I need a six-rotor crop-spraying drone for a rental firm that hires machines out to growers by the week. It should carry 20 L, so 20 kg of payload. Their units get landed hard, hosed down and thrown in a van by people who have never seen the manual, so a full machine has to take a 3 g landing. It works in spray, dust and sun all day. We expect to sell 600 a year.

One person has to unfold it, fold it, change the battery and drain the tank without tools. Folded, it must fit a floor space of 1.3 x 1.3 m and stand no higher than 0.75 m. The firm already owns the battery packs: 12 cells, 44.4 V, 22 Ah, 204 x 154 x 113 mm over a foot of 160 x 144 mm, 5.9 kg, with 10 mm contacts. One charge must cover one tank. With a full tank it shouldn't draw more than 5.5 kW in a hover, and with the pack in and the tank empty I want 22.5 kg. It should spray at least 4 L/min through six nozzles, and the spray line must stand 5 bar.

I'd like the build cost under 3,000 euros without the pack. It'll be made by a small metal and plastics works. They can't lay up or machine carbon, and they have no unscrewing cores for their moulds, so bear both in mind.

The designer's answer:

## What the machine must lift and survive

My mass estimate is 25.6 kg with the pack: frame 9.1, outer arms 6.8, rotors, sleeves and holders 3.8, pack 5.9. Full, that is 45.6 kg, or 447 N: 75 N a rotor in a hover. The cases that size the structure are:

- one rotor alone at full throttle: 167 N
- that thrust at the arm's fold, 404 mm inboard, less the arm's own weight: 62 N m
- a 3 g landing: 3 x 447 / 4 = 335 N a leg
- spray line: 5 bar. The tank is vented and sees about 0.06 bar: 0.2 m of water at 3 g.

## Five choices that fix the layout

| Question | Taken | Rejected | Why it loses |
|---|---|---|---|
| Rotor diameter | 860 mm | 804 mm | Hover power rises as 1/diameter, from 5.4 to 5.8 kW, and 5.5 is allowed |
| Fold | Down | Sideways | The joints stand 512 mm apart, so a folded guard would come within 22 mm of the next arm's axis, where the knuckle reaches 27 mm to each side |
| Pack | In a bay on top of the tank, 104 mm aft | Behind the tank, at least 299 mm aft | Trim moment of 17 N m instead of 6 |
| Arm lock | Threaded sleeve | Lever latch | A latch frees the arm at its first movement; the sleeve still holds when it has run 36 mm back |
| Tank | One rotational moulding | Two injection-moulded halves | Two large tools and a long welded seam for 600 a year, against the cost aim |

Six rotors on a 1,832 mm circle stand 916 mm apart, which leaves 56 mm between tips. Folding down sets the leg height: the pivot is 487 mm up, the guard reaches 475 mm from it, and at the 88° stop it clears the floor by about 15 mm. Folded, the machine is about 1.28 x 1.16 m and 0.66 m high.

## Rotors that fold themselves out

With a disc of 0.581 m² and an assumed figure of merit of 0.7, a hover takes 74.6^1.5 / (0.7 x (2 x 1.225 x 0.581)^0.5) = 771 W a rotor. At 85 % drive efficiency the six draw 6 x 771 / 0.85 = 5,440 W. The direct-drive outrunner faces:

| Case | Thrust | Speed | Torque needed | Motor gives |
|---|---|---|---|---|
| Hover, full | 75 N | 2,400 rpm | 3.1 N m | 3.4 rated |
| All six at full throttle | 143 N | 3,350 rpm | 5.9 N m | 7 peak |
| One alone | 167 N | 3,560 rpm | 6.9 N m | 7 peak |

A reducer would add a wearing part, and the motor covers the torque without one, though with nothing to spare when one rotor alone runs at full throttle, so the flight controller must cap it there, a setting still to be made. Two sealed 6901 bearings carry the shaft; 167 N of lift is small against their static rating of about 1.5 kN. Twelve ways under the bell's closed lid draw air through the windings.

Each blade swings on an 8 mm pin and is flung straight by its own pull: 0.076 kg x 0.184 m x (373 rad/s)² = 1.9 kN. Its tip turns up 3 mm, and so passes the inner knuckle's hood by about 4 mm when the arm folds. Stowed, the blades lie back along the arm, in foam holders on every arm but one.

## Arms that lock by their own lift

The inner tube is 40 x 1.5 mm. At the clamp's edge it carries 167 N x 780 mm = 130 N m, or 77 MPa. Without carbon, 7075-T6 is the light choice; it yields at about 500 MPa.

The pivot lies 33 mm under the tube's axis and the butt pad above it, about 50 mm apart, so lift presses the joint shut with 62 / 0.05 = 1.24 kN. The sleeve then has to hold the arm up on the ground and in a landing. It screws over a threaded hood on the inner knuckle, and its lip carries the outer tube.

The knuckle's cheeks, which hold the pivot, are 6.5 mm thick. At 4 mm they would see an estimated 33 MPa at full throttle, about what moist nylon bears in fatigue, and a failure drops the machine. At 6.5 mm it is 33 x 4 / 6.5 = 20 MPa.

Conical washers load the pivot with 7 kN. Oily spray can halve the friction from 0.2 to 0.1; two faces of 5.9 mm mean radius then still hold 8.3 N m against the unlocked arm's 6, so it doesn't drop on a hand. With 3.5 kN they would hold only 4.1. Dry, they hold 16.5 N m, and lifting the arm takes (16.5 + 6) / 0.404 = 56 N at the rotor.

## Tank, pack and legs as one stack

The tank hangs between the legs on four M6 bolts into brass inserts in blind pockets, so no fastener pierces its wall. Rotational mouldings scatter in size, so the collars slide and turn on the legs, their bolts have 1.5 mm each way, and they are pinched last.

The pack stands in an 8 mm well under a strap. It lifts 10 mm and slides out aft.

In a 3 g landing a leg whose foot slides freely sees 335 N x 155 mm = 52 N m at its socket, or 144 MPa. A skid loaded at the middle of both foam pads sees up to 335 N x 132.5 mm = 44 N m between its legs, or 156 MPa.

## Getting liquid and current past the fold

Liquid runs from sump and strainer through a diaphragm pump to a manifold, then in 8 mm hoses under the arms and down a stalk below each rotor. The drain cap brings the strainer out with it.

Two 25 mm² leads feed a board between the frame plates. There each arm has a 100 A fuse, which carries the 70 A or so of full throttle and blows only in a short. Without it a short in one arm could burn its leads, or blow the pack's fuse and stop all six rotors; with it only that arm's rotor stops. Each arm's leads run inside the tube, are gripped by a rubber bung at the joint, and cross the fold. Two loose turns of 14.5 mm radius over 224 mm store 65 mm; the fold draws about 27 mm x 1.54 rad = 42 mm.

## Materials and processes

| Pieces | Material | Process | What it asks of the shape |
|---|---|---|---|
| Frame plates | 6061-T6, 2 mm | routed | flat, all holes through |
| Arm tubes, legs, skids | 7075-T6 | sawn, drilled; legs and skids ground | straight, cross holes only |
| Root clamps, outer knuckles, pods, leg sockets, collars | A380 | die-cast, drilled | draft, thin even walls |
| Inner knuckles, sleeves, blades, guards, tees | PA6-GF30 | injection moulded | draft; the sleeve's thread is cut on a lathe |
| Shells | ASA | injection moulded | draft, screw wells from below |
| Tank | HDPE, 3 mm | rotationally moulded | rounded facets, blind pockets |
| Filler cap | PP | moulded, thread cut | relief groove behind the thread |
| Motor base, bell, shaft | 6061-T6, 420 stainless | turned, drilled; the bell's air ways milled | seats on one axis |

Bought: motor kits, speed controllers, pump, nozzles, manifold, avionics, plugs, fuses, bearings and fasteners.

The cost aim also decides two repeated pieces. The twelve clamp halves are alike and come from one die, and one collar serves both tank and brace.

## Building it and getting back in

1. Board on the bottom plate; inner arms with clamps set on their pilots; top plate closed with the root bolts.
2. Lower shell, sockets, legs, collars and skids.
3. Motors, pods and outer arms; leads fed through the inner tubes and plugged in through the 140 mm hatch.
4. Avionics tray, canopy, tank, brace; then the collars are pinched.
5. Hoses, pack and cap.

For service, four screws free the canopy and four the tray over the hatch. Two screws free a hub's bar, and with it both blades.

## Check against the brief

| Target | Verdict |
|---|---|
| 20 L, 20 kg | Tank met: the cavity is about 23 L. Lift to be tested: 6 x 143 = 858 N estimated against 447 N |
| 22.5 kg with pack | Missed: about 25.6 kg, with aluminium where carbon would be lighter. Will the buyer take that, or pay for carbon tubes bought ready cut and drilled, which save part of it? |
| 5.5 kW in a hover | To be tested: 5,440 W for the rotors + 13 for the avionics = 5,453 W estimated, which leaves only about 1 %. Spraying adds 60 W for the pump, but lightens the tank enough within seconds. A full hover must confirm the draw, and that the motors stay cool at 3.1 N m of their rated 3.4 |
| One tank a charge | To be tested: 80 % of 22 Ah at 123 A lasts 8.6 min; spraying takes 5 |
| 4 L/min, 5 bar | To be tested: six 02 tips pass about 4.7 L/min at 3 bar; hoses and fittings need a 5 bar rating and a pressure test |
| Folded 1.3 x 1.3 x 0.75 m | Met: 1.28 x 1.16 x 0.66 m |
| One person, no tools | Met: sleeves, holders, strap, plugs and drain cap all work by hand. Use without the manual needs a trial: pivot friction can keep an unlocked arm level, and then only its sleeve, standing back from the joint, shows it |
| The firm's packs | Not shown: the well leaves 1 mm round the pack's foot, but the collars allow 1.5 mm for the moulding's scatter. Measured mouldings must set the play |
| 3 g landing | To be tested: the tubes have a margin of about 3 on yield with all four legs down, half that on one skid, but cast sockets, nylon tees, the tank's inserts and the 2 mm plate over the sockets need drop tests both ways |
| Spray, dust, washing | To be tested: seams are sealed, body and pods drain |
| Sun, van | Open: ASA stands sunlight, but UV-stabilised nylon, HDPE and PP have yet to be specified; the folded machine needs a jolting test |
| 3,000 euros | Not costed; served by the moulded tank and blades and the shared castings. A priced parts list must settle it before release |

Weak spots, all still open:

- The blade eyes miss what they need in fatigue, and a failure throws a blade. The pull alone puts 1,900 N / (2 x 8 x 6.5 mm²) = 18 MPa on the nylon beside the bush and about three times that at the hole's edge, where moist nylon bears some 33, and lift bends the eye as well. A thicker eye is stiffer and draws more of that bending, so its thickness, its width and the hub round it have to be worked out together. The model that follows still has the 6.5 mm eyes. They hold up its release, as does the buyer's answer on the weight.
- The inner knuckle's cheeks and the blade eyes both need endurance tests.
- Left alone, full throttle would draw 440 A or more through plugs rated at 450 A for 10 s. The flight controller must hold the peak a tenth under that rating, at 405 A, and cut it to the plugs' lasting 200 A within that time; a hover needs 123 A. The model has neither this limit nor a sensor in the main leads yet.
- The arm with the satellite antenna has no blade holder; only washer friction keeps its blades stowed. It needs a holder or strap of its own.
- With 15 mm under the folded guards, the machine needs level ground to fold on. For use in fields the legs must grow; the 0.75 m limit leaves 90 mm.

design.py (build123d, millimetres) builds the pieces and their assembly, and ends with product, the parts list, where each made piece names the folder of its shop programs. Its other words: bodies: what moves as one, the first standing still; joins: how the copies of a body hold; joints: a tree, each at 0 in the pose drawn; stops: copies that meet at the end of a range; cables: drawn only; order: each copy with the way it comes from, and how far; show: about six seconds of the product at work; carries: the load of its use; yearly: how many are made in a year; spec: the ratings, loads, sizes and flows of such a product; drives: what moves each axis; tools: tool points with their payload; balances: it walks, flies, swims or balances. Part 1 of 4:

FILE: design.py
"""Six-rotor folding crop sprayer with a 20 L tank. The nose points to -y."""

import functools
import math

from build123d import *


# ---------------------------------------------------------------- layout
ARMS = range(6)                      # arm 0 points to +x, the others follow anticlockwise
ARM_STEP = 60
ARM_Z = 520                          # the arms' plane over the floor
HINGE_R, PIVOT_DROP = 512, 33        # butt faces from the centre; pivot under the tube's axis
ROTOR_R = 916
SAG, FOLD = 5, 88                    # the unlocked outer arms hang SAG low; they fold FOLD from level
FRONT_SIDE = (-1, -1, 1, 1, 1, -1)   # the side of each arm that the bolt heads are on
SLEEVE_TURNS = (21, 27, 25, 10, 26, 19)             # how far each sleeve is run off, in pitches
HOLDER_AT = {1: 594, 2: 594, 3: 663, 4: 596, 5: 594}  # the right arm carries no holder
HOLDER_LIFT = 200                    # once the blades are swung out, a holder is pulled up off its tube
DRAFT = 0.6
CLEAR = {3: 3.4, 4: 4.5, 5: 5.5, 6: 6.6}            # ISO 273 clearance holes
PITCH = {3: 0.5, 4: 0.7, 5: 0.8, 6: 1, 10: 1, 14: 1.5, 36: 2}

# ---------------------------------------------------------------- arm tubes and centre frame
TUBE_D = 40
TUBE_WALL, OUTER_WALL, TUBE_START = 1.5, 1, 72
CLAMP_MID, CLAMP_LENGTH, CLAMP_PITCH, CLAMP_BOLT = 106, 60, 48, 25
CLAMP_H, CLAMP_WALL, CLAMP_GAP = 25, 2, 0.5
CLAMP_EAR, CLAMP_EAR_H = 10, 8                        # an ear on each side, for a pinch screw across the gap
CLAMP_AT = (CLAMP_MID - CLAMP_PITCH / 2, CLAMP_MID + CLAMP_PITCH / 2)
KEY_AT = CLAMP_AT[0]                 # at the tube's inner end, where it isn't bent
PLATE_T, PILOT_HOLE, CLINCH_HOLE = 2, 8, 6.4          # for the clamps' pilots and M5 self-clinching nuts
DECK = CLAMP_H + PLATE_T
BOTTOM_OUTLINE = [(150, 32), (127, 100), (64, 136)]   # one quarter
TOP_OUTLINE = [(138, 32), (112, 54), (106, 98), (40, 136)]   # one quarter
LEAD_NOTCH = [(24, 136), (20, 120)]                   # one half; it keeps the plates' rear edges off the leads
HATCH_D, TRIM_SPAN = 140, 80         # the way to the arms' plugs; edge trim covers its rim where leads pass
TRAY_OUTLINE, TRAY_T = [(76, 30), (83, 37), (83, 51)], 2     # one quarter
SHELL_POST = (76, 44)
BOARD_R, BOARD_T, BOARD_POST, BOARD_HOLE_R = 54, 3.2, 12, 52
BOARD_HOLES = (30, 150, 270)
BOARD_Z = BOARD_POST - CLAMP_H
BATTERY_PAD, AUX_SOCKET, AUX_PITCH = (9, 12), (9, -10), 5
MAIN_LEAD_D, LEAD_BORE = 10, 7.8     # a flexible 25 mm2 lead, over its sheath and (IEC 60228) over its strands
PIN_HOLE, PIN_PITCH, PIN_SETBACK, ARM_PLUG = 3.8, 10.9, 24.6, (14, 20.8, 10.5)   # XT90PW and its plug
ARM_FUSE, FUSE_R = (12, 10, 5), 40   # one stands between each two sockets

# ---------------------------------------------------------------- shells
BODY_OUTLINE = [(162, 34), (153, 47), (137, 108), (40, 164)]     # one quarter, at the seam; a lobe stands out over each side arm
SHELL_WALL, CANOPY_DRAFT, TUB_DRAFT, TUB_DEPTH = 2.2, 3, 2, 48
CROWN, CROWN_FALL, CROWN_RUN = 64, 43, 164            # the spine falls this far over this run
RIDGE_X, RIDGE_BOW, RIDGE_H, RIDGE_W, CANOPY_BLEND = 68, 7, 6.5, 10, 3.5
FLANK_FALL, FLANK_END = 40, 170
COLLAR_SEAT_D, COLLAR_D = 46, 53
LIP_H, SEAM_GAP, SEAM_CORD = 1.8, 1, 1.5   # the canopy laps over a lip, and squeezes a sponge cord on it by a third
DRAIN_D, DRAINS = 4, [(x, y) for x in (-140, 140) for y in (-32, 32)] + [(0, -150)]   # in the lower shell's floor
CANOPY_SCREW, SCREW_WELL = (27, 148), 10.4
LEAD_HOLE_Y, LEAD_HOLE_D = 138, 32
GRIPPED = [(MAIN_LEAD_D, -5.8, 135), (MAIN_LEAD_D, 5.8, 135), (3.5, 3, 146), (2.5, -3, 146)]   # diameter and place of the leads that leave there
BOOT_WALL, BOOT_GRIP = 1.5, 0.5
HOSE_D, PUMP_HOSE_D, HOSE_TIE_AT, LEG_TIE_AT = 8, 12, 396, 395
HOSE_DROP = (TUBE_D + HOSE_D) / 2 + 0.2
MANIFOLD_SCREWS = [(19, -11), (-19, -11)]
CAMERA_Z, CAMERA_SCREW_X = -26, 12
AERIAL_ALONG, AERIAL_Z, AERIAL_OUT = 10, -12, 28      # along the wall behind the side arm
MAST_R, MAST_D, MAST_FOOT, MAST_TOP = 243, 5, 24, 128

# ---------------------------------------------------------------- folding joint
SOCKET_D = TUBE_D + 0.2              # a bond line round the 40 mm tube
KNUCKLE_R, KNUCKLE_SEAT, INNER_LENGTH, BANDS = 24.3, 4, 64, (-47, -30)
CROSS_BOLTS, CROSS_HOLE, PAD_Y, PAD_Z = (-56, -25), 5.1, 27.2, 8
CROSS_SEAT_D, CROSS_SEAT_Y = 11, 24.7                 # the cross bolts' heads and nuts are sunk, so that bolts of 60 mm reach
HOOD_R, HOOD_LENGTH, HOOD_NOSE, HOOD_TAPER = 24, 79, 4, 0.3
HOOD_BORE, HOOD_DROP = TUBE_D / 2 + 0.3, 10           # the hood is open below, and the outer tube swings up into it
BLOCK_R, BLOCK_TOP, BLOCK_END, BLOCK_HALF = 29.5, 28, 22, 36
BLOCK_CORE = (17, 24, 24)                             # length, width and height
FORK_LOW, FORK_FOOT, FORK_ROOT = 47, 18, (-25, 19)
FORK_CORE = (22, -42)                                 # radius and end of the socket's underside between the cheeks, which keeps their roots thin
BELLY, HEEL = 24.6, (14.5, 6)                         # the lug's heel (length, half width) stops the fold on a flat under the socket
BUNG_D, BUNG_Z, BUNG_BEAD = 28, -3, (14.5, 16.3, 2.5)   # the hole passes an XT90; the bead seals on the outer knuckle
BUNG_LEADS = [(4.5, 2.9, -7), (4.5, -2.9, -7), (2.5, 0, -2.6)]   # diameter and place, from the tube's axis
HEAD_FACE, HEAD_WALL, HEAD_END, BUTT_FROM = 2, 4, 18, 14.5       # the outer knuckle butts on a pad above the bung
SPIGOT_D, SPIGOT_END, SPIGOT_BORE = TUBE_D - 2 * OUTER_WALL - 0.2, 63, (33, 34.6)   # bonded into the outer tube
MOUTH_D, MOUTH_ROUND = 24, 1.5       # the leads slide through it as the arm folds
ARM_PIN_AT, ARM_PIN = 28, (4, 6)     # clocks the outer tube and backs up its bond; it ends in a rib, out of the leads' way
LUG_R, LUG_HALF, PIVOT_D = 8, 15, 6
PIVOT_BUSH, PIVOT_FLANGE = (10, 8), (16, 2)           # flanged bronze bushes in the lug
KEY_D, KEY_TAB, KEY_LENGTH = 16, (6, 13), 11         # a bush in each cheek, proud of it; its tab (width, reach) points away from the load
PIVOT_BOLT, PIVOT_SHANK, PIVOT_WASHER = 70, 55, (6, 14, 1.5)     # DIN 6796 under head and nut
KEY_FROM = LUG_HALF + PIVOT_FLANGE[1]
LEAD, FLANK = 6, 15                  # of the trapezoidal threads
LOCK_D, LOCK_START, LOCK_TURNS = 52, 35, 4
LOCK_CREST, LOCK_GROOVE, LOCK_PLAY = 2.1, 3, 0.3
SLEEVE_SHUT, SLEEVE_LENGTH = BLOCK_END + 1, 66.5      # the mouth from the butt faces, when locked
SLEEVE_LIP = HOOD_LENGTH + 1 - SLEEVE_SHUT
SLEEVE_MOUTH, MOUTH_BORE, SLEEVE_RELIEF = 6, 28.5, (36, 50)
LOCK_RING, RING_GROOVE_D, RING_GROOVE = (TUBE_D, 2), 43.4, (60.5, 63)   # an O-ring, squeezed 15 % on the tube
SLEEVE_RIBS, SLEEVE_RIB_T, SLEEVE_RIB = 6, 3.4, [(24.5, 7), (31, 7), (30.4, 56), (24.5, 65.5)]   # the grip ribs: thickness at the rim, and side view
SLEEVE_OUTSIDE = [(32, 0), (32.5, 0.5), (32.3, 8), (28.7, 11.5), (28.2, 54), (25.3, 60), (25, SLEEVE_LENGTH - 1), (24, SLEEVE_LENGTH)]
SLEEVE_BORE, LIP_BORE = HOOD_R + LOCK_PLAY, TUBE_D / 2 + 0.15
SLEEVE_CONE = HOOD_LENGTH - HOOD_NOSE - LOCK_PLAY / HOOD_TAPER - SLEEVE_SHUT
SLEEVE_INSIDE = [(MOUTH_BORE + 0.9, 0), (MOUTH_BORE + 0.1, 0.8), (MOUTH_BORE, SLEEVE_MOUTH), (SLEEVE_BORE, SLEEVE_MOUTH + 3.5), (SLEEVE_BORE, SLEEVE_CONE),
                 (SLEEVE_BORE - HOOD_TAPER * (SLEEVE_LIP - SLEEVE_CONE), SLEEVE_LIP), (LIP_BORE, SLEEVE_LIP), (LIP_BORE, SLEEVE_LENGTH)]
SLEEVE_STOCK, RELIEF_R = (0.3, 0.3, 0.3, 0.3, 0.8, 0.8, 0.3, 0.5), LOCK_D / 2 + LOCK_PLAY + 0.1   # left on each corner of the bore by the mould

# ---------------------------------------------------------------- pod, from the rotor's axis at the tube's height
POD_R, POD_TOP, POD_LOW, POD_WALL, POD_DRAFT = 46, 13, 24, 2.5, 2.5
BARREL_R, BARREL_END, TUBE_END, POD_GAP = 23.5, -108, -50, 0.6
POD_SEAL_T, POD_SEAL_W, POD_SEAL_EAR = 1.5, 3.2, 6
POD_SPACER_D = 8
POD_DRAIN_D, POD_DRAIN_R = 3, 37                      # outside the guard's plate, midway between two of its ribs
POD_SCREW_X, POD_SCREW_Y, POD_LUG_TOP, POD_LUG_LOW = (-95, -83), 27.5, 7, 9
GUARD_SCREW, GUARD_THREAD = (24.5, 24.5), 9.2
POD_PEG_X = -70
PHASE_X, PHASE_SLOT = -32.5, (22, 15)                 # the stator's plug goes through it
ESC_SIZE, ESC_X, ESC_Z = (56, 38, 14), -6, POD_WALL - POD_LOW   # it lies flat on the floor, in thermal paste
ESC_THREAD, PHASE_PLUG_X, PHASE_PITCH = 8, 6, 7
GUARD_RIBS, GUARD_RIB_T = (-60, -30, 0, 30, 60), 2.2  # thickness at the foot; they thicken upward with their draft
GUARD_FOOT, GUARD_KNEE, GUARD_BAR = (63.5, -33), (58.5, -28), 5   # outer and inner corner where spoke and upright meet
GUARD_WEB = (46, 51, -6)                              # stands beside the pod on each spoke: from, to, top
GUARD_RING, GUARD_RING_T = (55, 57.5), 2.2
RAIL_IN, RAIL_OUT, RAIL_T = (62.5, 40), (71, 36.5), 2.5   # the rail's top falls outward
GUARD_HUB, GUARD_PLATE, GUARD_T = (19.5, 26), 33, 4
STALK_D, STALK_WALL, STALK_TOP, STALK_END = 16, 1, -56, -206
STALK_SOCKET_D, STALK_SOCKET_END, STALK_PORT_Z, STALK_WAY = 22, -76, -48, 6
STALK_FLANGE_D, STALK_FLANGE_T, STALK_PILOT, STALK_SCREW_Y = 38, 3, (8, 2), 15
NOZZLE_CAP_Z = STALK_END - 38

# ---------------------------------------------------------------- motor and propeller
MOTOR_R, RING_BORE, RING_Z = 46, 89, (16, 45)
FAN_R, FAN_WAYS, FAN_WAY_W = 34, 12, 16               # vanes under the bell's lid
STATOR_D, STATOR_BORE, STATOR_Z, SLOTS, POLES = 83, 44, (20, 38), 36, 42
SHAFT_D, BEARING_D, BEARING_W = 12, 24, 6             # bearing 6901
BEARING_SEAT = BEARING_D - 0.01                       # M7
BASE_Z, BASE_PILOT, MOTOR_PCD = (11.5, 47), 28, 35
BELL_UNDER, BELL_TOP, BELL_BOSS, HUB_Z = 48, 52, 42, 57
SHAFT_HEAD, SHAFT_THREAD, SHAFT_WASHER = 16, 11, (5.3, 15, 1.2)   # the washer touches the bearing's inner ring only
SHAFT_TIP = BASE_Z[0] + 0.5                           # the shaft ends inside the lower bearing, so that the washer never seats on it
HUB_PCD, HUB_T, HUB_W, HUB_BAR_T = 32, 6, 22, 4
BLADE_PIN_Y, BLADE_PIN_D, BLADE_ROOT_T, BLADE_ROOT_R = 42, 8, 6.5, 13
HUB_PAD, POST_Y, POST_SIZE = 32, 23, (18, 10.8)
BUSH_D, BUSH_FLANGE, WAVE_GAP = 10, (15, 1), 1.2      # a wave washer under each root holds its bush's flange against the bar
WAVE_WASHER = (8.4, 18)
BLADE_Z = HUB_Z + HUB_T + WAVE_GAP + BLADE_ROOT_T / 2
HUB_BAR_Z = BLADE_Z + BLADE_ROOT_T / 2 + BUSH_FLANGE[1]
PIN_R, PIN_HEAD_R, PIN_FOOT, PIN_TOP = BLADE_PIN_D / 2 - 0.015, 5.5, BELL_TOP + 0.2, HUB_BAR_Z + HUB_BAR_T
PIN_OUTSIDE = [(PIN_R - 0.6, PIN_TOP), (PIN_R, PIN_TOP - 0.6), (PIN_R, HUB_Z), (PIN_HEAD_R, HUB_Z), (PIN_HEAD_R, PIN_FOOT)]
STOW = 3.8                                            # the stowed blades lean this far toward each other
# station, leading edge, trailing edge, pitch angle, thickness, rise
BLADE_ROWS = [(7, 11.5, -10.5, 0, 5.8, 0), (17, 12.5, -14, 5, 6.3, 0.3), (31, 13.5, -22, 14, 5.8, 1.5), (50, 17, -32, 20, 5, 2.5), (76, 20, -41, 21, 4.6, 3),
              (112, 21, -42, 20, 4.4, 2.5), (160, 21, -38, 17, 4, 1.5), (215, 19, -32, 14, 3.5, 0), (270, 16, -24, 12, 2.9, -1.5),
              (315, 13, -17, 10, 2.4, -3), (346, 11.5, -14.5, 9.5, 2.2, -2.6), (372, 9.5, -11.5, 9, 1.9, -1.4), (388, 6, -9, 8, 1.6, 0)]   # the tip turns up to pass the hood as the arm folds
BLADE_ROOT_END, BLADE_ROOT_DRAFT = 10, 2              # the flat root reaches past its washer and the corner of the post that stops it
FAIRING_ROW = BLADE_ROWS[3]                           # the root's fairing runs out inside this section
FAIRING_CHORD, FAIRING_DEPTH, FAIRING_SLOPE = (0.15, 0.7), 0.4, 0.01   # its end, in parts of that section's chord and thickness
HOLDER_T, HOLDER_BORE, HOLDER_SLOT, HOLDER_SLOT_AT = 20, TUBE_D - 3, (46, 14), (26.5, 65)
HOLDER_STAR, HOLDER_STAR_AT = (11, 6.5), 41
HOLDER_SLIT = 1                                       # the blades swing in and out between two foam lips
HOLDER_OUTLINE = [(11, -12), (22, -27), (44, -27), (55, -8), (62, 20), (56, 44), (58, 77), (50, 87), (14, 82)]   # one half

BASE_OUTSIDE = [(BASE_PILOT / 2 - 0.5, BASE_Z[0]), (BASE_PILOT / 2, BASE_Z[0] + 0.5), (BASE_PILOT / 2, POD_TOP), (24, POD_TOP), (24, STATOR_Z[0]),
                (STATOR_BORE / 2 - 0.02, STATOR_Z[0]), (STATOR_BORE / 2 - 0.02, STATOR_Z[1] - 0.5), (STATOR_BORE / 2 - 0.52, STATOR_Z[1]),
                (15, STATOR_Z[1]), (15, BASE_Z[1] - 0.5), (14.5, BASE_Z[1])]
BASE_INSIDE = [(BEARING_SEAT / 2 + 0.3, BASE_Z[0]), (BEARING_SEAT / 2, BASE_Z[0] + 0.3), (BEARING_SEAT / 2, BASE_Z[0] + BEARING_W), (10.5, BASE_Z[0] + BEARING_W),
               (10.5, BASE_Z[1] - BEARING_W), (BEARING_SEAT / 2, BASE_Z[1] - BEARING_W), (BEARING_SEAT / 2, BASE_Z[1] - 0.3), (BEARING_SEAT / 2 + 0.3, BASE_Z[1])]
BELL_OUTSIDE = [(RING_BORE / 2 - 0.42, RING_Z[1] - 3), (RING_BORE / 2 - 0.02, RING_Z[1] - 2.6), (RING_BORE / 2 - 0.02, RING_Z[1]), (MOTOR_R, RING_Z[1]),
                (MOTOR_R, BELL_TOP - 2.5), (MOTOR_R - 2.5, BELL_TOP), (BELL_BOSS / 2, BELL_TOP), (BELL_BOSS / 2, HUB_Z - 0.5), (BELL_BOSS / 2 - 0.5, HUB_Z)]
BELL_INSIDE = [(FAN_R, RING_Z[1] - 3), (FAN_R, BELL_UNDER - 1), (FAN_R - 1, BELL_UNDER), (SHAFT_D / 2 - 0.015, BELL_UNDER), (SHAFT_D / 2 - 0.015, HUB_Z - 0.5), (SHAFT_D / 2 + 0.5, HUB_Z)]
SPACER_Z, SPACER_R, SPACER_COLLAR = (BASE_Z[0] + BEARING_W, BASE_Z[1] - BEARING_W), 7.75, 10.3
SPACER_OUTSIDE = [(SPACER_R - 0.2, SPACER_Z[0]), (SPACER_R, SPACER_Z[0] + 0.2), (SPACER_R, SPACER_Z[1] - 4), (SPACER_COLLAR, SPACER_Z[1] - 4),
                  (SPACER_COLLAR, SPACER_Z[1] - 2), (SPACER_R, SPACER_Z[1] - 2), (SPACER_R, SPACER_Z[1] - 0.2), (SPACER_R - 0.2, SPACER_Z[1])]
SPACER_INSIDE = [(SHAFT_D / 2 + 0.1, SPACER_Z[0]), (SHAFT_D / 2 + 0.1, SPACER_Z[1] - 0.4), (SHAFT_D / 2 + 0.5, SPACER_Z[1])]
SHAFT_OUTSIDE = [(SHAFT_D / 2 - 0.5, SHAFT_TIP), (SHAFT_D / 2, SHAFT_TIP + 0.5), (SHAFT_D / 2, HUB_Z), (SHAFT_HEAD / 2 - 0.02, HUB_Z), (SHAFT_HEAD / 2 - 0.02, HUB_Z + 2), (SHAFT_HEAD / 2 - 0.5, HUB_Z + 2.5)]

# ---------------------------------------------------------------- landing gear
SKID_X, SKID_Z, SKID_D, SKID_LENGTH = 286, 20, 18, 524
FOAM_LENGTH = 115
LEG_Y, LEG_D, LEG_WALL, LEG_LEAN = 72, 20, 1.5, 20
GROUND_OFF = 0.1                     # legs and skids are ground this far under their sockets
LEG_RUN = (ARM_Z - DECK - SKID_Z) / math.cos(math.radians(LEG_LEAN))   # skid axis to bottom plate, along the leg
LEG_TOP_X = SKID_X - LEG_RUN * math.sin(math.radians(LEG_LEAN))
LEG_FOOT, LEG_HEAD = 12, 10          # the tube ends this far short of skid axis and plate
TEE_HEIGHT, TEE_LENGTH, TEE_BOLT, TEE_SKID_BOLT, FITTING_R = 62, 56, 44, 20, 14
LEG_SOCKET_LENGTH, LEG_SOCKET_BOLT, FLANGE_T, FLANGE_R, FLANGE_BACK = 50, 39, 6, 20, 25
FLANGE_SCREW = (-18, 14)
LEG_COLLAR_R, LEG_COLLAR_H, LEG_COLLAR_BOLT, LEG_COLLAR_SLIT = 12.5, 18, 19.5, 2
LEG_COLLAR_OUT, LEG_COLLAR_IN = 5.5, 18               # the ends of its boss, from the leg's axis
COLLAR_SLOT, COLLAR_BOSS = (9.6, CLEAR[6]), (15, 12)  # 1.5 mm each way along the skids, for the moulded tank's scatter
PINCH_Y, PINCH_HALF, PINCH_EAR = -14, 9, (9, 11)
TANK_COLLAR_AT, BRACE_COLLAR_AT = 292, 105            # along the leg
BRACE_D, BRACE_WALL, BRACE_SPACER = 16, 2, (6.4, 9, 12)   # a spacer inside keeps each bolt from crushing the brace
M6_WASHER = (6.4, 12, 1.6)

# ---------------------------------------------------------------- tank, in the product's frame
TANK_WALL = 3
TANK_WAIST, TANK_RIM, TANK_BAY, TANK_FLOOR, TANK_ROUND = 280, 350, 326, 134, 9
TANK_FRONT, TANK_REAR, TANK_REAR_HALF, TANK_CORNER = -213, 222, 112, 160   # the rear corners are cut off from TANK_CORNER on
REAR_LEAN, CORNER_LEAN = (10, 4), (22, 16)            # above and below the waist
INSERT_D, INSERT_DEPTH = {4: 6.4, 6: 8.6}, {4: 8, 6: 12}   # knurled brass inserts, by their thread; they are pressed hot into blind pockets
INSERT_FLANGE, INSERT_RIM, INSERT_GRIP = 1, 1.5, 0.05   # the flange's height and width, and the grip on each side
TANK_HALF = SKID_X - (TANK_WAIST - SKID_Z) * math.tan(math.radians(LEG_LEAN)) - (LEG_COLLAR_IN + INSERT_FLANGE) / math.cos(math.radians(LEG_LEAN))   # the upper sides lie along the legs
TANK_BILGE = [(159, 226), (92, 146)]                  # half width and height, down from the waist
FORE_BILGE, FORE_SWEEP = [(150, 250), (108, 194)], 12 # the same on the front wall, toward which the bilge narrows
FLOOR_RISE = (18, 4)                                  # fore and aft from the sump
SHOULDER_END, SHOULDER = -140, [(157, TANK_RIM), (171, 306), (173, TANK_WAIST)]   # half width and height, ahead of the front legs
BAY_LEAN, BAY_FRONT, BAY_FRONT_LEAN = 38, -176, 25  # the battery bay's sides and its front
BAY_GROOVES, GROOVE_DEPTH, GROOVE_FROM = [(-47, 12), (0, 2), (47, 12)], 3, -152   # middle and half width
BAY_INSERT_X, BAY_INSERT_Y = (-78, 0, 78), -163
BAY_DRAIN, BAY_DRAIN_LEAN = 8, 30                     # half width of the notch in the rear lip
WELL_DEPTH, WELL_LEAN, WELL_PLAY = 8, 20, 1           # the battery stands in a well of the bay's floor
NECK_Y, SPOUT_R, SPOUT_BLEND, SPOUT_CHIN, CHIN_LEAN = -295, 58, 48, 331, 42   # the spout is round under the cap, and blends into the front wall
NECK_D, NECK_ROOT, NECK_MOUTH, NECK_H = 104, 101, 90, 22   # a trapezoidal thread of 104 x 6
NECK_CREST, NECK_THREAD_AT, NECK_TURNS, NECK_PLAY = 2, -18, 2, 0.4   # from the rim
NECK_TOP = TANK_RIM + NECK_H
SUMP_D, SUMP_MOUTH, SUMP_END = 40, 22, TANK_FLOOR - 13
OUTLET_D, OUTLET_BORE, OUTLET_PORT_Z, OUTLET_END, OUTLET_THREAD = 36, 28, SUMP_END - 14, SUMP_END - 32, 8   # M36 x 2
DRAIN_SEAL_T = 2
DRAIN_FLOOR = OUTLET_END - 0.8 * DRAIN_SEAL_T
CAP_D, CAP_H, CAP_WALL, CAP_RIBS, GASKET_T = 110, 24, 2.5, 36, 3
CAP_Z, GASKET_D = NECK_TOP + 0.7 * GASKET_T, NECK_ROOT + 2 * NECK_PLAY + 0.2
CAP_LEAD_IN = 1.7                                     # a chamfer that the thread starts on
VENT, TETHER = (-24, -10), (8, 28)
BATTERY_Y, BATTERY_Z, BATTERY_CORNER = 104, TANK_BAY - WELL_DEPTH, 12
BATTERY_ROWS = [(0, 80, 72), (34, 102, 77), (64, 102, 77), (76, 102, 77), (113, 90, 70)]   # height, half width and half length; its lid shuts on the straight band
BATTERY_SEAM, BATTERY_PLUG_Z = 1.5, 48
BAY_HALF, WELL_HALF = [half + WELL_PLAY for half in BATTERY_ROWS[0][1:]]   # width and length, at the well's floor
LOOP_X, LOOP_SCREW, LOOP_BAR, LOOP_BAR_D = 127, 27, 7, 4   # the straps' footman loops
STRAP_Y, STRAP_W, STRAP_T, STRAP_SAG = (-60, BATTERY_Y), 38, 1.5, (9, 19)   # the front strap is for a second pack; its two runs sag into the bay
PUMP_Z, PUMP_SCREW, PUMP_AXIS, PUMP_PORT = 244, (36, 22), 32, (28, -68)

BOTTOM = (Align.CENTER, Align.CENTER, Align.MIN)
TOP = (Align.CENTER, Align.CENTER, Align.MAX)
ALONG_X = Plane((0, 0, 0), x_dir=(0, 0, 1), z_dir=(1, 0, 0))
SIDES = (1, -1)


# ================================================================ sketches and features that many pieces use
def tan(degrees):
    return math.tan(math.radians(degrees))


def polar(r, degrees):
    return r * math.cos(math.radians(degrees)), r * math.sin(math.radians(degrees))


def four(x, y):
    return [(x, y), (-x, y), (-x, -y), (x, -y)]


def quartered(quarter):
    """An outline that is symmetric both ways, from its first quarter."""
    half = quarter + [(-x, y) for x, y in reversed(quarter)]
    return half + [(x, -y) for x, y in reversed(half)]


def outline(points, plane=Plane.XY, corner=0):
    area = sum(a[0] * b[1] - a[1] * b[0] for a, b in zip(points, points[1:] + points[:1]))
    with BuildSketch(plane) as sketch:
        Polygon(*(points if area > 0 else points[::-1]), align=None)
        if corner:
            fillet(sketch.vertices(), corner)
    return sketch.sketch


def spun(points, axis=Axis.Z, mode=Mode.ADD):
    """Revolves (radius, place along the axis) points."""
    section = outline(points, Plane.XZ) if axis == Axis.Z else outline([(x, r) for r, x in points])
    return revolve(section, axis, mode=mode)


def rod(d, start, end, mode=Mode.ADD, end_d=None):
    """A cylinder or cone between two points."""
    way = Vector(end) - Vector(start)
    plane = Plane(start, z_dir=way)
    return add(Solid.make_cone(d / 2, end_d / 2, way.length, plane) if end_d else Solid.make_cylinder(d / 2, way.length, plane), mode=mode)


def bore(d, start, end, end_d=None):
    return rod(d, start, end, Mode.SUBTRACT, end_d)


def block(x, y, z, mode=Mode.ADD):
    """A box between (from, to) on each axis."""
    return add(Solid.make_box(x[1] - x[0], y[1] - y[0], z[1] - z[0], Plane((x[0], y[0], z[0]))), mode=mode)


def drafted(sketch, height, draft, plane=Plane.XY, both=False, mode=Mode.ADD):
    """Extrudes a sketch from a plane with draft, up (height > 0), down, or both ways."""
    up = Solid.extrude_taper(sketch.face(), (0, 0, abs(height)), draft) if draft else Solid.extrude(sketch.face(), (0, 0, abs(height)))
    solid = up.fuse(up.mirror(Plane.XY)) if both else up if height > 0 else up.mirror(Plane.XY)
    return add(plane.location * solid, mode=mode)


def below(z):
    return Solid.make_box(400, 400, 200, Plane((-200, -200, z - 200)))


def sector(points, span):
    """Revolves (radius, z) points through an angle that lies evenly about +x."""
    with BuildPart() as part:
        revolve(outline(points, Plane.XZ.rotated((0, 0, -span / 2))), Axis.Z, span)
    return part.part


def rounded(points, radii):
    """Revolves (radius, z) points about z; radii rounds some of them, by their index."""
    with BuildSketch(Plane.XZ, mode=Mode.PRIVATE) as section:
        add(outline(points))
        for k, r in radii.items():
            fillet(vertices().sort_by_distance(points[k])[0], r)
    return revolve(section.sketch, Axis.Z, mode=Mode.PRIVATE)


def blind_tap(d, start, way, depth, spare=2):
    """A tapped hole with the core hole that runs on below the thread."""
    start, way = Vector(start), Vector(way)
    bore(d, start, start + way * depth)
    bore(d - PITCH[d], start, start + way * (depth + spare))


def drilled(d, start, end):
    """A blind hole with the drill's point beyond its end."""
    bore(d, start, end)
    bore(d, end, Vector(end) + (Vector(end) - Vector(start)).normalized() * 0.3 * d, 0.01)


def thread_relief(crest, r, start, end):
    """A groove of radius r that an inside thread runs out into, over a chamfer"""
    spun([(crest - 1, start - (r - crest + 1)), (r, start), (r, end), (crest - 1, end)], mode=Mode.SUBTRACT)


def helix_turns(r_in, r_out, tip, first, turns, plane=Plane.XY):
    """Right-hand trapezoidal ridges, one solid a turn; tip is their width at r_out."""
    root = tip + 2 * (r_out - r_in) * tan(FLANK)
    section = Face(Wire.make_polygon([(r_in, 0, -root / 2), (r_out, 0, -tip / 2), (r_out, 0, tip / 2), (r_in, 0, root / 2)]))
    turn = Solid.sweep(section, Edge.make_helix(LEAD, LEAD, r_in), is_frenet=True)
    return [plane.location * Pos(0, 0, first + k * LEAD) * turn for k in range(turns)]


# ================================================================ centre frame
def on_arms(points):
    return [tuple(Vector(point).rotate(Axis.Z, k * ARM_STEP))[:2] for k in ARMS for point in points]


def root_bolts():
    return on_arms([(x, side * CLAMP_BOLT) for x in CLAMP_AT for side in SIDES])


def clamp_pilots():
    return on_arms([(x, 0) for x in CLAMP_AT])


def leg_posts():
    return [p for side in SIDES for p in four(LEG_TOP_X + FLANGE_SCREW[0], LEG_Y + side * FLANGE_SCREW[1])]


def board_posts():
    return [polar(BOARD_HOLE_R, a) for a in BOARD_HOLES]


TOP_HOLES = {CLEAR[4]: four(*SHELL_POST), CLEAR[5]: root_bolts() + leg_posts(), PILOT_HOLE: clamp_pilots()}
BOTTOM_HOLES = {CLEAR[3]: board_posts(), CLEAR[4]: four(*SHELL_POST), CLEAR[5]: leg_posts(), CLINCH_HOLE: root_bolts(), PILOT_HOLE: clamp_pilots()}
TRAY_HOLES = {CLEAR[4]: four(*SHELL_POST)}


def notched(quarter):
    points = quartered(quarter)
    return points[:len(quarter)] + LEAD_NOTCH + [(-x, y) for x, y in reversed(LEAD_NOTCH)] + points[len(quarter):]


def plate(points, thickness, holes):
    with BuildPart() as part:
        extrude(outline(points, corner=4), thickness)
        with BuildSketch():
            for d, places in holes.items():
                with Locations(*places):
                    Circle(d / 2)
        extrude(amount=thickness, mode=Mode.SUBTRACT)
    return part.part


def make_top_plate():
    return plate(notched(TOP_OUTLINE), PLATE_T, {**TOP_HOLES, HATCH_D: [(0, 0)]})


def make_bottom_plate():
    return plate(notched(BOTTOM_OUTLINE), PLATE_T, BOTTOM_HOLES)


def make_avionics_tray():
    """Bridges the hatch, and lifts aside with its units after four screws; the leads pass ahead of it and behind it"""
    return plate(quartered(TRAY_OUTLINE), TRAY_T, TRAY_HOLES)


CLAMP_COLUMNS = four(CLAMP_PITCH / 2, CLAMP_BOLT)


@functools.cache
def cast_root_clamp():
    """The upper half, over a tube along x; two screws in its ears draw it to the other half, four bolts pass its columns, and two pilots stand in the plate."""
    with BuildPart() as part:
        add(barrel(TUBE_D / 2 + CLAMP_WALL, -CLAMP_LENGTH / 2, CLAMP_LENGTH / 2, 1, 1.5))
        for x in (-CLAMP_PITCH / 2, CLAMP_PITCH / 2):
            with BuildSketch(mode=Mode.PRIVATE) as web:
                with Locations((x, 0)):
                    Rectangle(3.2, 2 * CLAMP_BOLT)
            drafted(web.sketch, CLAMP_H, 1.5)
            rod(PILOT_HOLE + 0.1, (x, 0, TUBE_D / 2), (x, 0, DECK), end_d=PILOT_HOLE - 0.3)
        with BuildSketch(mode=Mode.PRIVATE) as ears:
            SlotCenterToCenter(2 * CLAMP_BOLT, CLAMP_EAR, rotation=90)
        drafted(ears.sketch, CLAMP_EAR_H, 2)
        for side in SIDES:
            bore(3.1, (0, side * CLAMP_BOLT, 0), (0, side * CLAMP_BOLT, CLAMP_EAR_H), 2.5)
        for x, y in CLAMP_COLUMNS:
            rod(10.6, (x, y, 0), (x, y, CLAMP_H), end_d=9.4)
            bore(CLEAR[5] + 1.5, (x, y, 0), (x, y, CLAMP_H), CLEAR[5])
        bore(3.1, (KEY_AT - CLAMP_MID, 0, DECK), (KEY_AT - CLAMP_MID, 0, TUBE_D / 2 + 1), 2.5)
        bore(TUBE_D, (-CLAMP_LENGTH, 0, 0), (CLAMP_LENGTH, 0, 0))
        split(bisect_by=Plane.XY.offset(CLAMP_GAP), keep=Keep.TOP)
    return part.part


def make_root_clamp():
    """Half a tube clamp; one ear is tapped and the other clear, so two alike make a pair"""
    with BuildPart() as part:
        add(cast_root_clamp())
        bore(4, (KEY_AT - CLAMP_MID, 0, 0), (KEY_AT - CLAMP_MID, 0, DECK))
        for d, side in zip((CLEAR[4], 4), SIDES):
            bore(d, (0, side * CLAMP_BOLT, 0), (0, side * CLAMP_BOLT, CLAMP_EAR_H))
    return part.part


def make_distribution_board():
    with BuildPart() as part:
        with BuildSketch() as sketch:
            RegularPolygon(BOARD_R, 6, major_radius=False, rotation=30)
            with Locations(*board_posts()):
                Circle(1.6, mode=Mode.SUBTRACT)
            with Locations(*[(side * BATTERY_PAD[0], BATTERY_PAD[1]) for side in SIDES]):
                Circle(LEAD_BORE / 2, mode=Mode.SUBTRACT)
            with PolarLocations(BOARD_R - PIN_SETBACK, len(ARMS)), GridLocations(0, PIN_PITCH, 1, 2):
                Circle(PIN_HOLE / 2, mode=Mode.SUBTRACT)
            with Locations(*[(side * AUX_SOCKET[0], AUX_SOCKET[1]) for side in SIDES]), GridLocations(AUX_PITCH, 0, 2, 1):
                Circle(0.9, mode=Mode.SUBTRACT)
        extrude(amount=BOARD_T)
    return part.part


# ================================================================ shells
def body_walls(inset, height, draft):
    """The sixteen walls, from the seam up (height > 0) or down."""
    with BuildPart() as part:
        with BuildSketch(mode=Mode.PRIVATE) as plan:
            Polygon(*quartered(BODY_OUTLINE), align=None)
            if inset:
                offset(amount=-inset, kind=Kind.INTERSECTION)
            fillet(vertices(), 9 - inset)
        drafted(plan.sketch, height, draft)
    return part.part


def roof(inset):
    """All that lies under the canopy's skin: a crowned spine, a ridge on each side of it, and the flanks."""
    sections = []
    for y in range(-180, 181, 45):
        fall = CROWN_FALL * (y / CROWN_RUN) ** 2
        z = CROWN - fall - inset * math.hypot(1, 2 * CROWN_FALL * y / CROWN_RUN ** 2)
        x = RIDGE_X - RIDGE_BOW * (y / CROWN_RUN) ** 2
        foot, ridge, end = (x - RIDGE_W + inset / 4, z - 1.5), (x + inset / 8, z + RIDGE_H - 1.5 - inset / 8), (FLANK_END, z + RIDGE_H - FLANK_FALL - inset / 4)
        middle = ((ridge[0] + end[0]) / 2, ridge[1] - 0.3 * (ridge[1] - end[1]))
        at = lambda p, side: Vector(side * p[0], y, p[1])
        edges = [Edge.make_three_point_arc(at(foot, -1), at((0, z), 1), at(foot, 1)), Edge.make_line((FLANK_END, y, -60), (-FLANK_END, y, -60))]
        for side in SIDES:
            edges += [Edge.make_line(at(foot, side), at(ridge, side)), Edge.make_three_point_arc(at(ridge, side), at(middle, side), at(end, side)),
                      Edge.make_line(at(end, side), (side * FLANK_END, y, -60))]
        sections.append(Wire(edges))
    return Solid.make_loft(sections)


@functools.cache
def canopy_body(inset):
    with BuildPart() as part:
        add(body_walls(inset, 80, CANOPY_DRAFT))
        add(roof(inset), mode=Mode.INTERSECT)
        fillet([edge for edge in edges() if edge.bounding_box().min.Z > 1], CANOPY_BLEND - inset)
    return part.part


def arm_seats(d=COLLAR_SEAT_D):
    return [Solid.make_cylinder(d / 2, 20, Plane((*polar(152, k * ARM_STEP), 0), z_dir=(*polar(1, k * ARM_STEP), 0))) for k in ARMS]


def make_canopy():
    with BuildPart() as part:
        add(canopy_body(0))
        add(canopy_body(SHELL_WALL), mode=Mode.SUBTRACT)
        add(body_walls(SHELL_WALL / 2 - 0.1, LIP_H + SEAM_GAP, CANOPY_DRAFT), mode=Mode.SUBTRACT)   # rebate for lip and cord
        for x, y in four(*CANOPY_SCREW):                                                       # screw bosses
            add(Solid.make_cone(3.5, 4, 40, Plane((x, y, 0))) & canopy_body(SHELL_WALL / 2))
            bore(2.95, (x, y, 0), (x, y, 25.5), 2.5)
        add(arm_seats(), mode=Mode.SUBTRACT)
    return part.part


def seam_cord(toward):
    """The length that lies in the canopy's rebate between two arms; the round cord is drawn square"""
    with BuildPart() as part:
        add(body_walls(SHELL_WALL / 2 + 0.1, SEAM_CORD, 0) - body_walls(SHELL_WALL + 0.2, SEAM_CORD, 0))
        add(arm_seats(), mode=Mode.SUBTRACT)
    return part.part.solids().sort_by_distance((*polar(160, toward), 0))[0]


def make_end_cord():
    return seam_cord(90)


def make_side_cord():
    return seam_cord(30)


@functools.cache
def tub_body(inset):
    with BuildPart() as part:
        add(body_walls(inset, inset - TUB_DEPTH, TUB_DRAFT))
        fillet(faces().sort_by(Axis.Z)[0].edges(), 4 - inset)
    return part.part


def leg_window(grown=0):
    """An opening in the floor that a leg socket's flange passes."""
    with BuildSketch() as sketch:
        with Locations((LEG_TOP_X + 3, LEG_Y)):
            Circle(FLANGE_R + 1.5 + grown)
            Rectangle(FLANGE_BACK + 5 + grown, 2 * (FLANGE_R + 1.5 + grown), align=(Align.MAX, Align.CENTER))
        fillet(vertices().group_by(Axis.X)[0], 4 + grown)
    return sketch.sketch


def leg_windows():
    with BuildSketch(Plane.XY.offset(-TUB_DEPTH - 1)) as sketch:
        add(leg_window())
        mirror(about=Plane.YZ)
        mirror(about=Plane.XZ)
    return sketch.sketch


def make_leg_boot():
    """Snaps into a window from below, and its skin hugs the socket; z = 0 is the floor's outside"""
    down = TUB_DEPTH + BOOT_WALL / 2 - DECK
    r = FITTING_R + 0.2 - BOOT_GRIP
    with BuildPart() as part:
        drafted(leg_window(), SHELL_WALL, 0)
        drafted(leg_window(0.7), BOOT_WALL, 30, Plane.XY.offset(SHELL_WALL))
        extrude(leg_window(-BOOT_WALL), SHELL_WALL + BOOT_WALL, mode=Mode.SUBTRACT)
        drafted(leg_window(2), -BOOT_WALL, 10)
        with BuildSketch():
            with Locations((LEG_TOP_X + down * tan(LEG_LEAN), LEG_Y)):
                Ellipse(r / math.cos(math.radians(LEG_LEAN)), r)
        extrude(amount=-BOOT_WALL, mode=Mode.SUBTRACT)
    return part.part


def on_wall(a, b, along, z):
    """A place on the lower shell's outside, its z pointing out; a and b are that wall's corners, anticlockwise."""
    run = (Vector(b) - Vector(a)).normalized()
    return Plane(Vector(a) + run * along, x_dir=run, z_dir=run.cross(Vector(0, 0, 1))).location * Rot(TUB_DRAFT, 0, 0) * Pos(0, z, 0)


NOSE_X, NOSE_Y = BODY_OUTLINE[-1]
CAMERA_SEAT = on_wall((-NOSE_X, -NOSE_Y), (NOSE_X, -NOSE_Y), NOSE_X, CAMERA_Z)
AERIAL_SEATS = [on_wall(*BODY_OUTLINE[1:3], AERIAL_ALONG, AERIAL_Z),
                on_wall(*[(-x, y) for x, y in BODY_OUTLINE[2:0:-1]], math.dist(*BODY_OUTLINE[1:3]) - AERIAL_ALONG, AERIAL_Z)]
MAST_LEAD_SEAT = on_wall((BODY_OUTLINE[0][0], -BODY_OUTLINE[0][1]), BODY_OUTLINE[0], 9, -20)
WALL_HOLES = [(6.5, seat) for seat in AERIAL_SEATS + [MAST_LEAD_SEAT]] + [(6, CAMERA_SEAT * Pos(0, 9, 0))] + [(CLEAR[3], CAMERA_SEAT * Pos(side * CAMERA_SCREW_X, 0, 0)) for side in SIDES]


@functools.cache
def moulded_lower_shell():
    with BuildPart() as part:
        add(tub_body(0))
        add(tub_body(SHELL_WALL), mode=Mode.SUBTRACT)
        add(body_walls(SHELL_WALL / 2 + 0.1, LIP_H, CANOPY_DRAFT) - body_walls(SHELL_WALL, LIP_H, 0))   # lip
        floor, r = SHELL_WALL - TUB_DEPTH, SCREW_WELL / 2
        for places, top, seat, taper, d in ((CANOPY_SCREW, 0, 3, 1, 3.9), (SHELL_POST, -DECK, 2.5, 0.5, CLEAR[4])):   # screw wells, rounded into the floor
            wall = rounded([(0, floor - 1), (r + 4, floor - 1), (r + 4, floor), (r + 2, floor), (r + 2 - taper, top), (0, top)], {3: SHELL_WALL / 2})
            hollow = rounded([(0, -TUB_DEPTH - 1), (r + 4, -TUB_DEPTH - 1), (r + 4, -TUB_DEPTH), (r, -TUB_DEPTH), (r - taper, top - seat), (0, top - seat)], {3: SHELL_WALL})
            for x, y in four(*places):
                add(Pos(x, y, 0) * wall)
                add(Pos(x, y, 0) * hollow, mode=Mode.SUBTRACT)
                bore(d, (x, y, top - seat), (x, y, top))
        for x, y in MANIFOLD_SCREWS:                                                                    # bosses for screws from below
            split_at = SHELL_WALL / 2 - TUB_DEPTH
            rod(8, (x, y, split_at), (x, y, 13 - TUB_DEPTH), end_d=7.4)
            bore(2.7, (x, y, split_at), (x, y, 13 - TUB_DEPTH), 2.9)
            bore(2.7, (x, y, split_at), (x, y, -TUB_DEPTH), 3.6)
        extrude(leg_windows(), SHELL_WALL + 2, dir=(0, 0, 1), mode=Mode.SUBTRACT)
        for d, (x, y) in [(LEAD_HOLE_D, (0, LEAD_HOLE_Y))] + [(DRAIN_D, place) for place in DRAINS]:
            bore(d, (x, y, -TUB_DEPTH), (x, y, SHELL_WALL - TUB_DEPTH))
        add(arm_seats(), mode=Mode.SUBTRACT)
    return part.part


def make_lower_shell():
    with BuildPart() as part:
        add(moulded_lower_shell())
        for d, seat in WALL_HOLES:
            bore(d, (seat * Pos(0, 0, 1)).position, (seat * Pos(0, 0, -4)).position)
    return part.part


def make_mast_clamp():
    """A slit ring round the arm, with a socket for the mast; the arm runs along z."""
    with BuildPart() as part:
        with BuildSketch():
            Circle(TUBE_D / 2 + 2.5)
            with Locations((0, 28)):
                RectangleRounded(9, 18, 1.5)
            with Locations((0, -26)):
                RectangleRounded(9, 11, 1.5)
            Circle(TUBE_D / 2, mode=Mode.SUBTRACT)
            with Locations((0, -26)):
                Rectangle(1.5, 14, mode=Mode.SUBTRACT)
        extrude(amount=4.5, both=True)
        bore(MAST_D + 0.2, (0, MAST_FOOT, 0), (0, 40, 0))
        bore(CLEAR[3], (-5, -27, 0), (5, -27, 0))
    return part.part


# ================================================================ tubes
# diameter, wall, from, to, holes as (diameter, place along, direction, through both walls)
INNER_TUBE = (TUBE_D, TUBE_WALL, TUBE_START, HINGE_R - KNUCKLE_SEAT,
              [(4.1, KEY_AT, (0, 0, 1), False)] + [(CROSS_HOLE, HINGE_R + x, (0, 1, 0), True) for x in CROSS_BOLTS])
OUTER_TUBE = (TUBE_D, OUTER_WALL, HINGE_R + HEAD_END, ROTOR_R + TUBE_END,
              [(ARM_PIN[0], HINGE_R + ARM_PIN_AT, (0, 0, 1), False), (4.5, ROTOR_R + POD_PEG_X, (0, 0, -1), False)])
STALK = (STALK_D, STALK_WALL, 0, STALK_TOP - STALK_END, [])
LEG = (LEG_D - GROUND_OFF, LEG_WALL - GROUND_OFF / 2, LEG_FOOT, LEG_RUN - LEG_HEAD,
       [(4.1, x, (0, 1, 0), True) for x in (TEE_BOLT, LEG_RUN - LEG_SOCKET_BOLT)])

SKID = (SKID_D - GROUND_OFF, LEG_WALL - GROUND_OFF / 2, -SKID_LENGTH / 2, SKID_LENGTH / 2, [(4.1, side * (LEG_Y + TEE_SKID_BOLT), (0, 1, 0), True) for side in SIDES])
BRACE_HALF = SKID_X - BRACE_COLLAR_AT * math.sin(math.radians(LEG_LEAN)) - LEG_COLLAR_BOLT * math.cos(math.radians(LEG_LEAN))
BRACE_END = BRACE_HALF + 13
BRACE = (BRACE_D, BRACE_WALL, -BRACE_END, BRACE_END, [(d, side * BRACE_HALF, (0, 1, 0), d == CLEAR[6]) for d in (CLEAR[6], BRACE_SPACER[1] + 0.1) for side in SIDES])
SKID_FOAM = (2 * SKID_Z, SKID_Z - SKID_D / 2 + 0.5, 0, FOAM_LENGTH, [])
MAST = (MAST_D, 1, MAST_FOOT, MAST_TOP + 6, [])


def tube(d, wall, start, end, holes):
    with BuildPart() as part:
        with BuildSketch(Plane.YZ.offset(start)):
            Circle(d / 2)
            Circle(d / 2 - wall, mode=Mode.SUBTRACT)
        extrude(amount=end - start)
        for size, x, way, through in holes:
            bore(size, Vector(x, 0, 0) + Vector(way) * d, Vector(x, 0, 0) - Vector(way) * d * through)
    return part.part


def make_inner_tube():
    return tube(*INNER_TUBE)


def make_outer_tube():
    return tube(*OUTER_TUBE)


def make_stalk():
    return tube(*STALK)


def make_leg():
    return tube(*LEG)


def make_skid():
    return tube(*SKID)


def make_brace():
    return tube(*BRACE)


def make_skid_foam():
    return tube(*SKID_FOAM)


def make_mast():
    return tube(*MAST)


# ================================================================ folding joint: x runs out along the arm, from the butt faces
def unfolded(x, z):
    """The point of the outer knuckle that comes to lie here when the arm is folded."""
    point = Vector(x, 0, z + PIVOT_DROP).rotate(Axis.Y, -FOLD)
    return point.X, point.Z - PIVOT_DROP


def key_outline(gap=0):
    with BuildSketch() as sketch:
        Circle(KEY_D / 2 + gap)
        with Locations((-KEY_TAB[1] / 2, 0)):
            SlotOverall(KEY_TAB[1] + 2 * gap, KEY_TAB[0] + 2 * gap)
        fillet(vertices().filter_by_position(Axis.X, -KEY_D / 2, 0, inclusive=(False, False)), 2 - gap)
    return sketch.sketch


def tube_way(start):
    """The channel, open below, that the outer tube swings in; its inner end is the butt face."""
    low = FORK_LOW + 1
    lean = (low + HOOD_BORE) * tan(DRAFT)
    with BuildPart() as part:
        with BuildSketch(Plane.YZ.offset(start - 2)):
            Circle(HOOD_BORE)
            Polygon((HOOD_BORE, 0), (-HOOD_BORE, 0), (-HOOD_BORE - low * tan(DRAFT), -low), (HOOD_BORE + low * tan(DRAFT), -low), align=None)
        extrude(amount=HOOD_LENGTH + 4 - start)
        split(bisect_by=Plane((start, 0, HOOD_BORE), z_dir=(low + HOOD_BORE, 0, -lean)), keep=Keep.TOP)
    return part.part


def fork_core():
    r, end = FORK_CORE
    with BuildPart() as part:
        spun([(r, end + 3), (r + 3, end), (r + 3, -KNUCKLE_SEAT), (r, -KNUCKLE_SEAT - 0.3)], Axis.X)
        block((end, 0), (-PAD_Y, PAD_Y), (-PAD_Y - 1, -5), Mode.INTERSECT)
        add(tube_way(end - 1), mode=Mode.INTERSECT)
    return part.part


def fork_outline():
    """The flat sides, which run on down as the cheeks."""
    rear, front = FORK_ROOT
    corners = {(rear, -PAD_Z): 15, (-FORK_FOOT, -FORK_LOW): 5, (FORK_FOOT, -FORK_LOW): 5, (front, -HOOD_DROP - 0.5): 2.5}
    with BuildSketch() as sketch:
        Polygon((-INNER_LENGTH - 2, PAD_Z), (-INNER_LENGTH - 2, -PAD_Z), *corners, (BLOCK_END, -HOOD_DROP - 0.5), (BLOCK_END, -3), (2, PAD_Z), align=None)
        for corner, r in corners.items():
            fillet(vertices().sort_by_distance(corner)[0], r)
    return sketch.sketch


def stop_block():
    """The sleeve is home when its mouth has come up to this block."""
    with BuildPart() as part:
        with BuildSketch(Plane.YZ.offset(-KNUCKLE_SEAT - 1)):
            Circle(BLOCK_R)
            Polygon((0, 0), (2 * BLOCK_R * tan(BLOCK_HALF), 2 * BLOCK_R), (-2 * BLOCK_R * tan(BLOCK_HALF), 2 * BLOCK_R), align=None, mode=Mode.INTERSECT)
        extrude(amount=KNUCKLE_SEAT + BLOCK_END + 2)
        drafted(outline([(-KNUCKLE_SEAT, 10), (BLOCK_END, 10), (BLOCK_END, BLOCK_TOP), (-KNUCKLE_SEAT, BLOCK_TOP)]), PAD_Y, 1, Plane.XZ, both=True, mode=Mode.INTERSECT)
    return part.part


def block_core():
    with BuildSketch() as sketch:
        with Locations((BLOCK_END / 2 - 1, 0)):
            RectangleRounded(BLOCK_CORE[0] + 1, BLOCK_CORE[1] + 1, 3)
    return sketch.sketch


@functools.cache
def moulded_inner_knuckle():
    """A socket for the inner tube, a fork for the pivot, and a hood that reaches over the outer tube and carries the sleeve's thread.
    Butt face and pivot take the lift, with at most 20 MPa in the cheeks at full thrust and 8 in a hover; hood and sleeve are a second path for it."""
    with BuildPart() as part:
        bands = [point for x in BANDS for point in ((KNUCKLE_R, x - 0.7), (KNUCKLE_R - 0.6, x), (KNUCKLE_R, x + 0.7))]
        spun([(0, -INNER_LENGTH), (KNUCKLE_R, -INNER_LENGTH), *bands, (KNUCKLE_R, BLOCK_END - 2), (HOOD_R, BLOCK_END - 1), (HOOD_R, HOOD_LENGTH - HOOD_NOSE),
              (HOOD_R - HOOD_NOSE * HOOD_TAPER, HOOD_LENGTH), (0, HOOD_LENGTH)], Axis.X)
        add(helix_turns(HOOD_R - 0.5, LOCK_D / 2, LOCK_CREST, LOCK_START - LEAD / 2, LOCK_TURNS, ALONG_X.rotated((180, 0, 0))))
        block((FORK_FOOT - 2, HOOD_LENGTH + 1), (-LOCK_D, LOCK_D), (-LOCK_D, -HOOD_DROP), Mode.SUBTRACT)
        add(stop_block())
        add(fork_core(), mode=Mode.SUBTRACT)
        drafted(outline([(-HEEL[0] - 1.5, -HEEL[1] - 1), (1, -HEEL[1] - 1), (1, HEEL[1] + 1), (-HEEL[0] - 1.5, HEEL[1] + 1)]), -3.6, 3, Plane.XY.offset(3.6 - BELLY))
        add(tube_way(0), mode=Mode.SUBTRACT)
        add(drafted(fork_outline(), PAD_Y, DRAFT, Plane.XZ, both=True, mode=Mode.PRIVATE) - tube_way(-INNER_LENGTH - 5))
        split(bisect_by=Plane.YZ.offset(-INNER_LENGTH), keep=Keep.TOP)
        drafted(block_core(), BLOCK_CORE[2] - 10, 2, Plane.XY.offset(10), mode=Mode.SUBTRACT)
        extrude(Plane.XZ * Pos(0, -PIVOT_DROP) * key_outline(0.1), PAD_Y + 1, both=True, mode=Mode.SUBTRACT)
        bore(SOCKET_D - 0.2, (-INNER_LENGTH, 0, 0), (-KNUCKLE_SEAT, 0, 0), SOCKET_D - 1.4)
        bore(SOCKET_D + 1.5, (-INNER_LENGTH, 0, 0), (1.2 - INNER_LENGTH, 0, 0), SOCKET_D - 0.9)
        bore(BUNG_D + 0.2, (-KNUCKLE_SEAT, 0, BUNG_Z), (0, 0, BUNG_Z), BUNG_D)
        for x in CROSS_BOLTS:
            for side in SIDES:
                bore(CROSS_SEAT_D, (x, side * CROSS_SEAT_Y, 0), (x, side * (PAD_Y + 1), 0), CROSS_SEAT_D + 0.2)
    return part.part


def make_inner_knuckle():
    with BuildPart() as part:
        add(moulded_inner_knuckle())
        bore(SOCKET_D, (-INNER_LENGTH, 0, 0), (-KNUCKLE_SEAT, 0, 0))
        for x in CROSS_BOLTS:
            bore(CROSS_HOLE, (x, -30, 0), (x, 30, 0))
    return part.part


def lead_way():
    """The room in the outer knuckle: a mouth that is rounded on both sides, and a bore with a rib for the arm pin."""
    front, back, r, e = HEAD_FACE, HEAD_FACE + HEAD_WALL, MOUTH_D / 2, MOUTH_ROUND
    with BuildPart() as part:
        rod(SPIGOT_BORE[0], (back, 0, 0), (SPIGOT_END, 0, 0), end_d=SPIGOT_BORE[1])
        bore(9, (back, 0, SPIGOT_D / 2 - 1.4), (ARM_PIN_AT + 6, 0, SPIGOT_D / 2 - 1.4), 7.6)
        with BuildSketch(Plane.XY.offset(BUNG_Z)):
            with BuildLine():
                Polyline((front, r + e), (front, 0), (back, 0), (back, r + e))
                RadiusArc((back, r + e), (back - e, r), e)
                Line((back - e, r), (front + e, r))
                RadiusArc((front + e, r), (front, r + e), e)
            make_face()
        revolve(axis=Axis((0, 0, BUNG_Z), (1, 0, 0)))
    return part.part


@functools.cache
def cast_outer_knuckle():
    """A plug for the outer tube, with the lug hung under it on a strut."""
    with BuildPart() as part:
        spun([(0, 0), (TUBE_D / 2, 0), (TUBE_D / 2, HEAD_END), (SPIGOT_D / 2, HEAD_END), (SPIGOT_D / 2, SPIGOT_END - 1), (SPIGOT_D / 2 - 0.5, SPIGOT_END), (0, SPIGOT_END)], Axis.X)
        extrude(outline([(-1, -TUBE_D), (HEAD_FACE, -TUBE_D), (HEAD_FACE, BUTT_FROM - 0.5), (0, BUTT_FROM), (-1, BUTT_FROM)], Plane.XZ), TUBE_D, both=True, mode=Mode.SUBTRACT)
        with BuildSketch(mode=Mode.PRIVATE) as lug:
            with Locations((0, -PIVOT_DROP)):
                Circle(LUG_R)
            Polygon((HEAD_FACE + 0.4, -30), (HEAD_FACE + 4.4, -30), (HEAD_FACE + 4.4, -11), (HEAD_FACE + 0.4, -11), align=None)
            Polygon((3, -35), (5.5, -38.3), (HEAD_END - 0.4, -22), (HEAD_END - 0.4, -11), (HEAD_END - 4.4, -11), (HEAD_END - 4.4, -21), align=None)   # strut
        drafted(lug.sketch, LUG_HALF, 1, Plane.XZ, both=True)
        heel = [unfolded(*point) for point in ((-2, -BELLY), (-HEEL[0], -BELLY), (-HEEL[0], -BELLY - 3), (-4, -PIVOT_DROP - 4))]
        drafted(outline(heel), HEEL[1], 1, Plane.XZ, both=True)
        add(lead_way(), mode=Mode.SUBTRACT)
        for side in SIDES:
            bore(PIVOT_BUSH[0] - 0.6, (0, side * LUG_HALF, -PIVOT_DROP), (0, 0, -PIVOT_DROP), PIVOT_BUSH[0] - 1.8)
    return part.part


def make_outer_knuckle():
    with BuildPart() as part:
        add(cast_outer_knuckle())
        bore(ARM_PIN[0], (ARM_PIN_AT, 0, 0), (ARM_PIN_AT, 0, TUBE_D))
        bore(PIVOT_BUSH[0], (0, -LUG_HALF, -PIVOT_DROP), (0, LUG_HALF, -PIVOT_DROP))
    return part.part


def make_cheek_bush():
    """Spreads the pivot's load in the cheek, and hands it the friction's torque by its tab, so that none reaches bolt or nut.
    It is bonded in, and the epoxy cures with the bolt tight, so it lies true to the lug and has no play"""
    with BuildPart() as part:
        extrude(key_outline(), KEY_LENGTH)
        bore(PIVOT_D + 0.03, (0, 0, 0), (0, 0, KEY_LENGTH))
    return part.part


BUNG_FLANGE = (-0.2, 1.3)
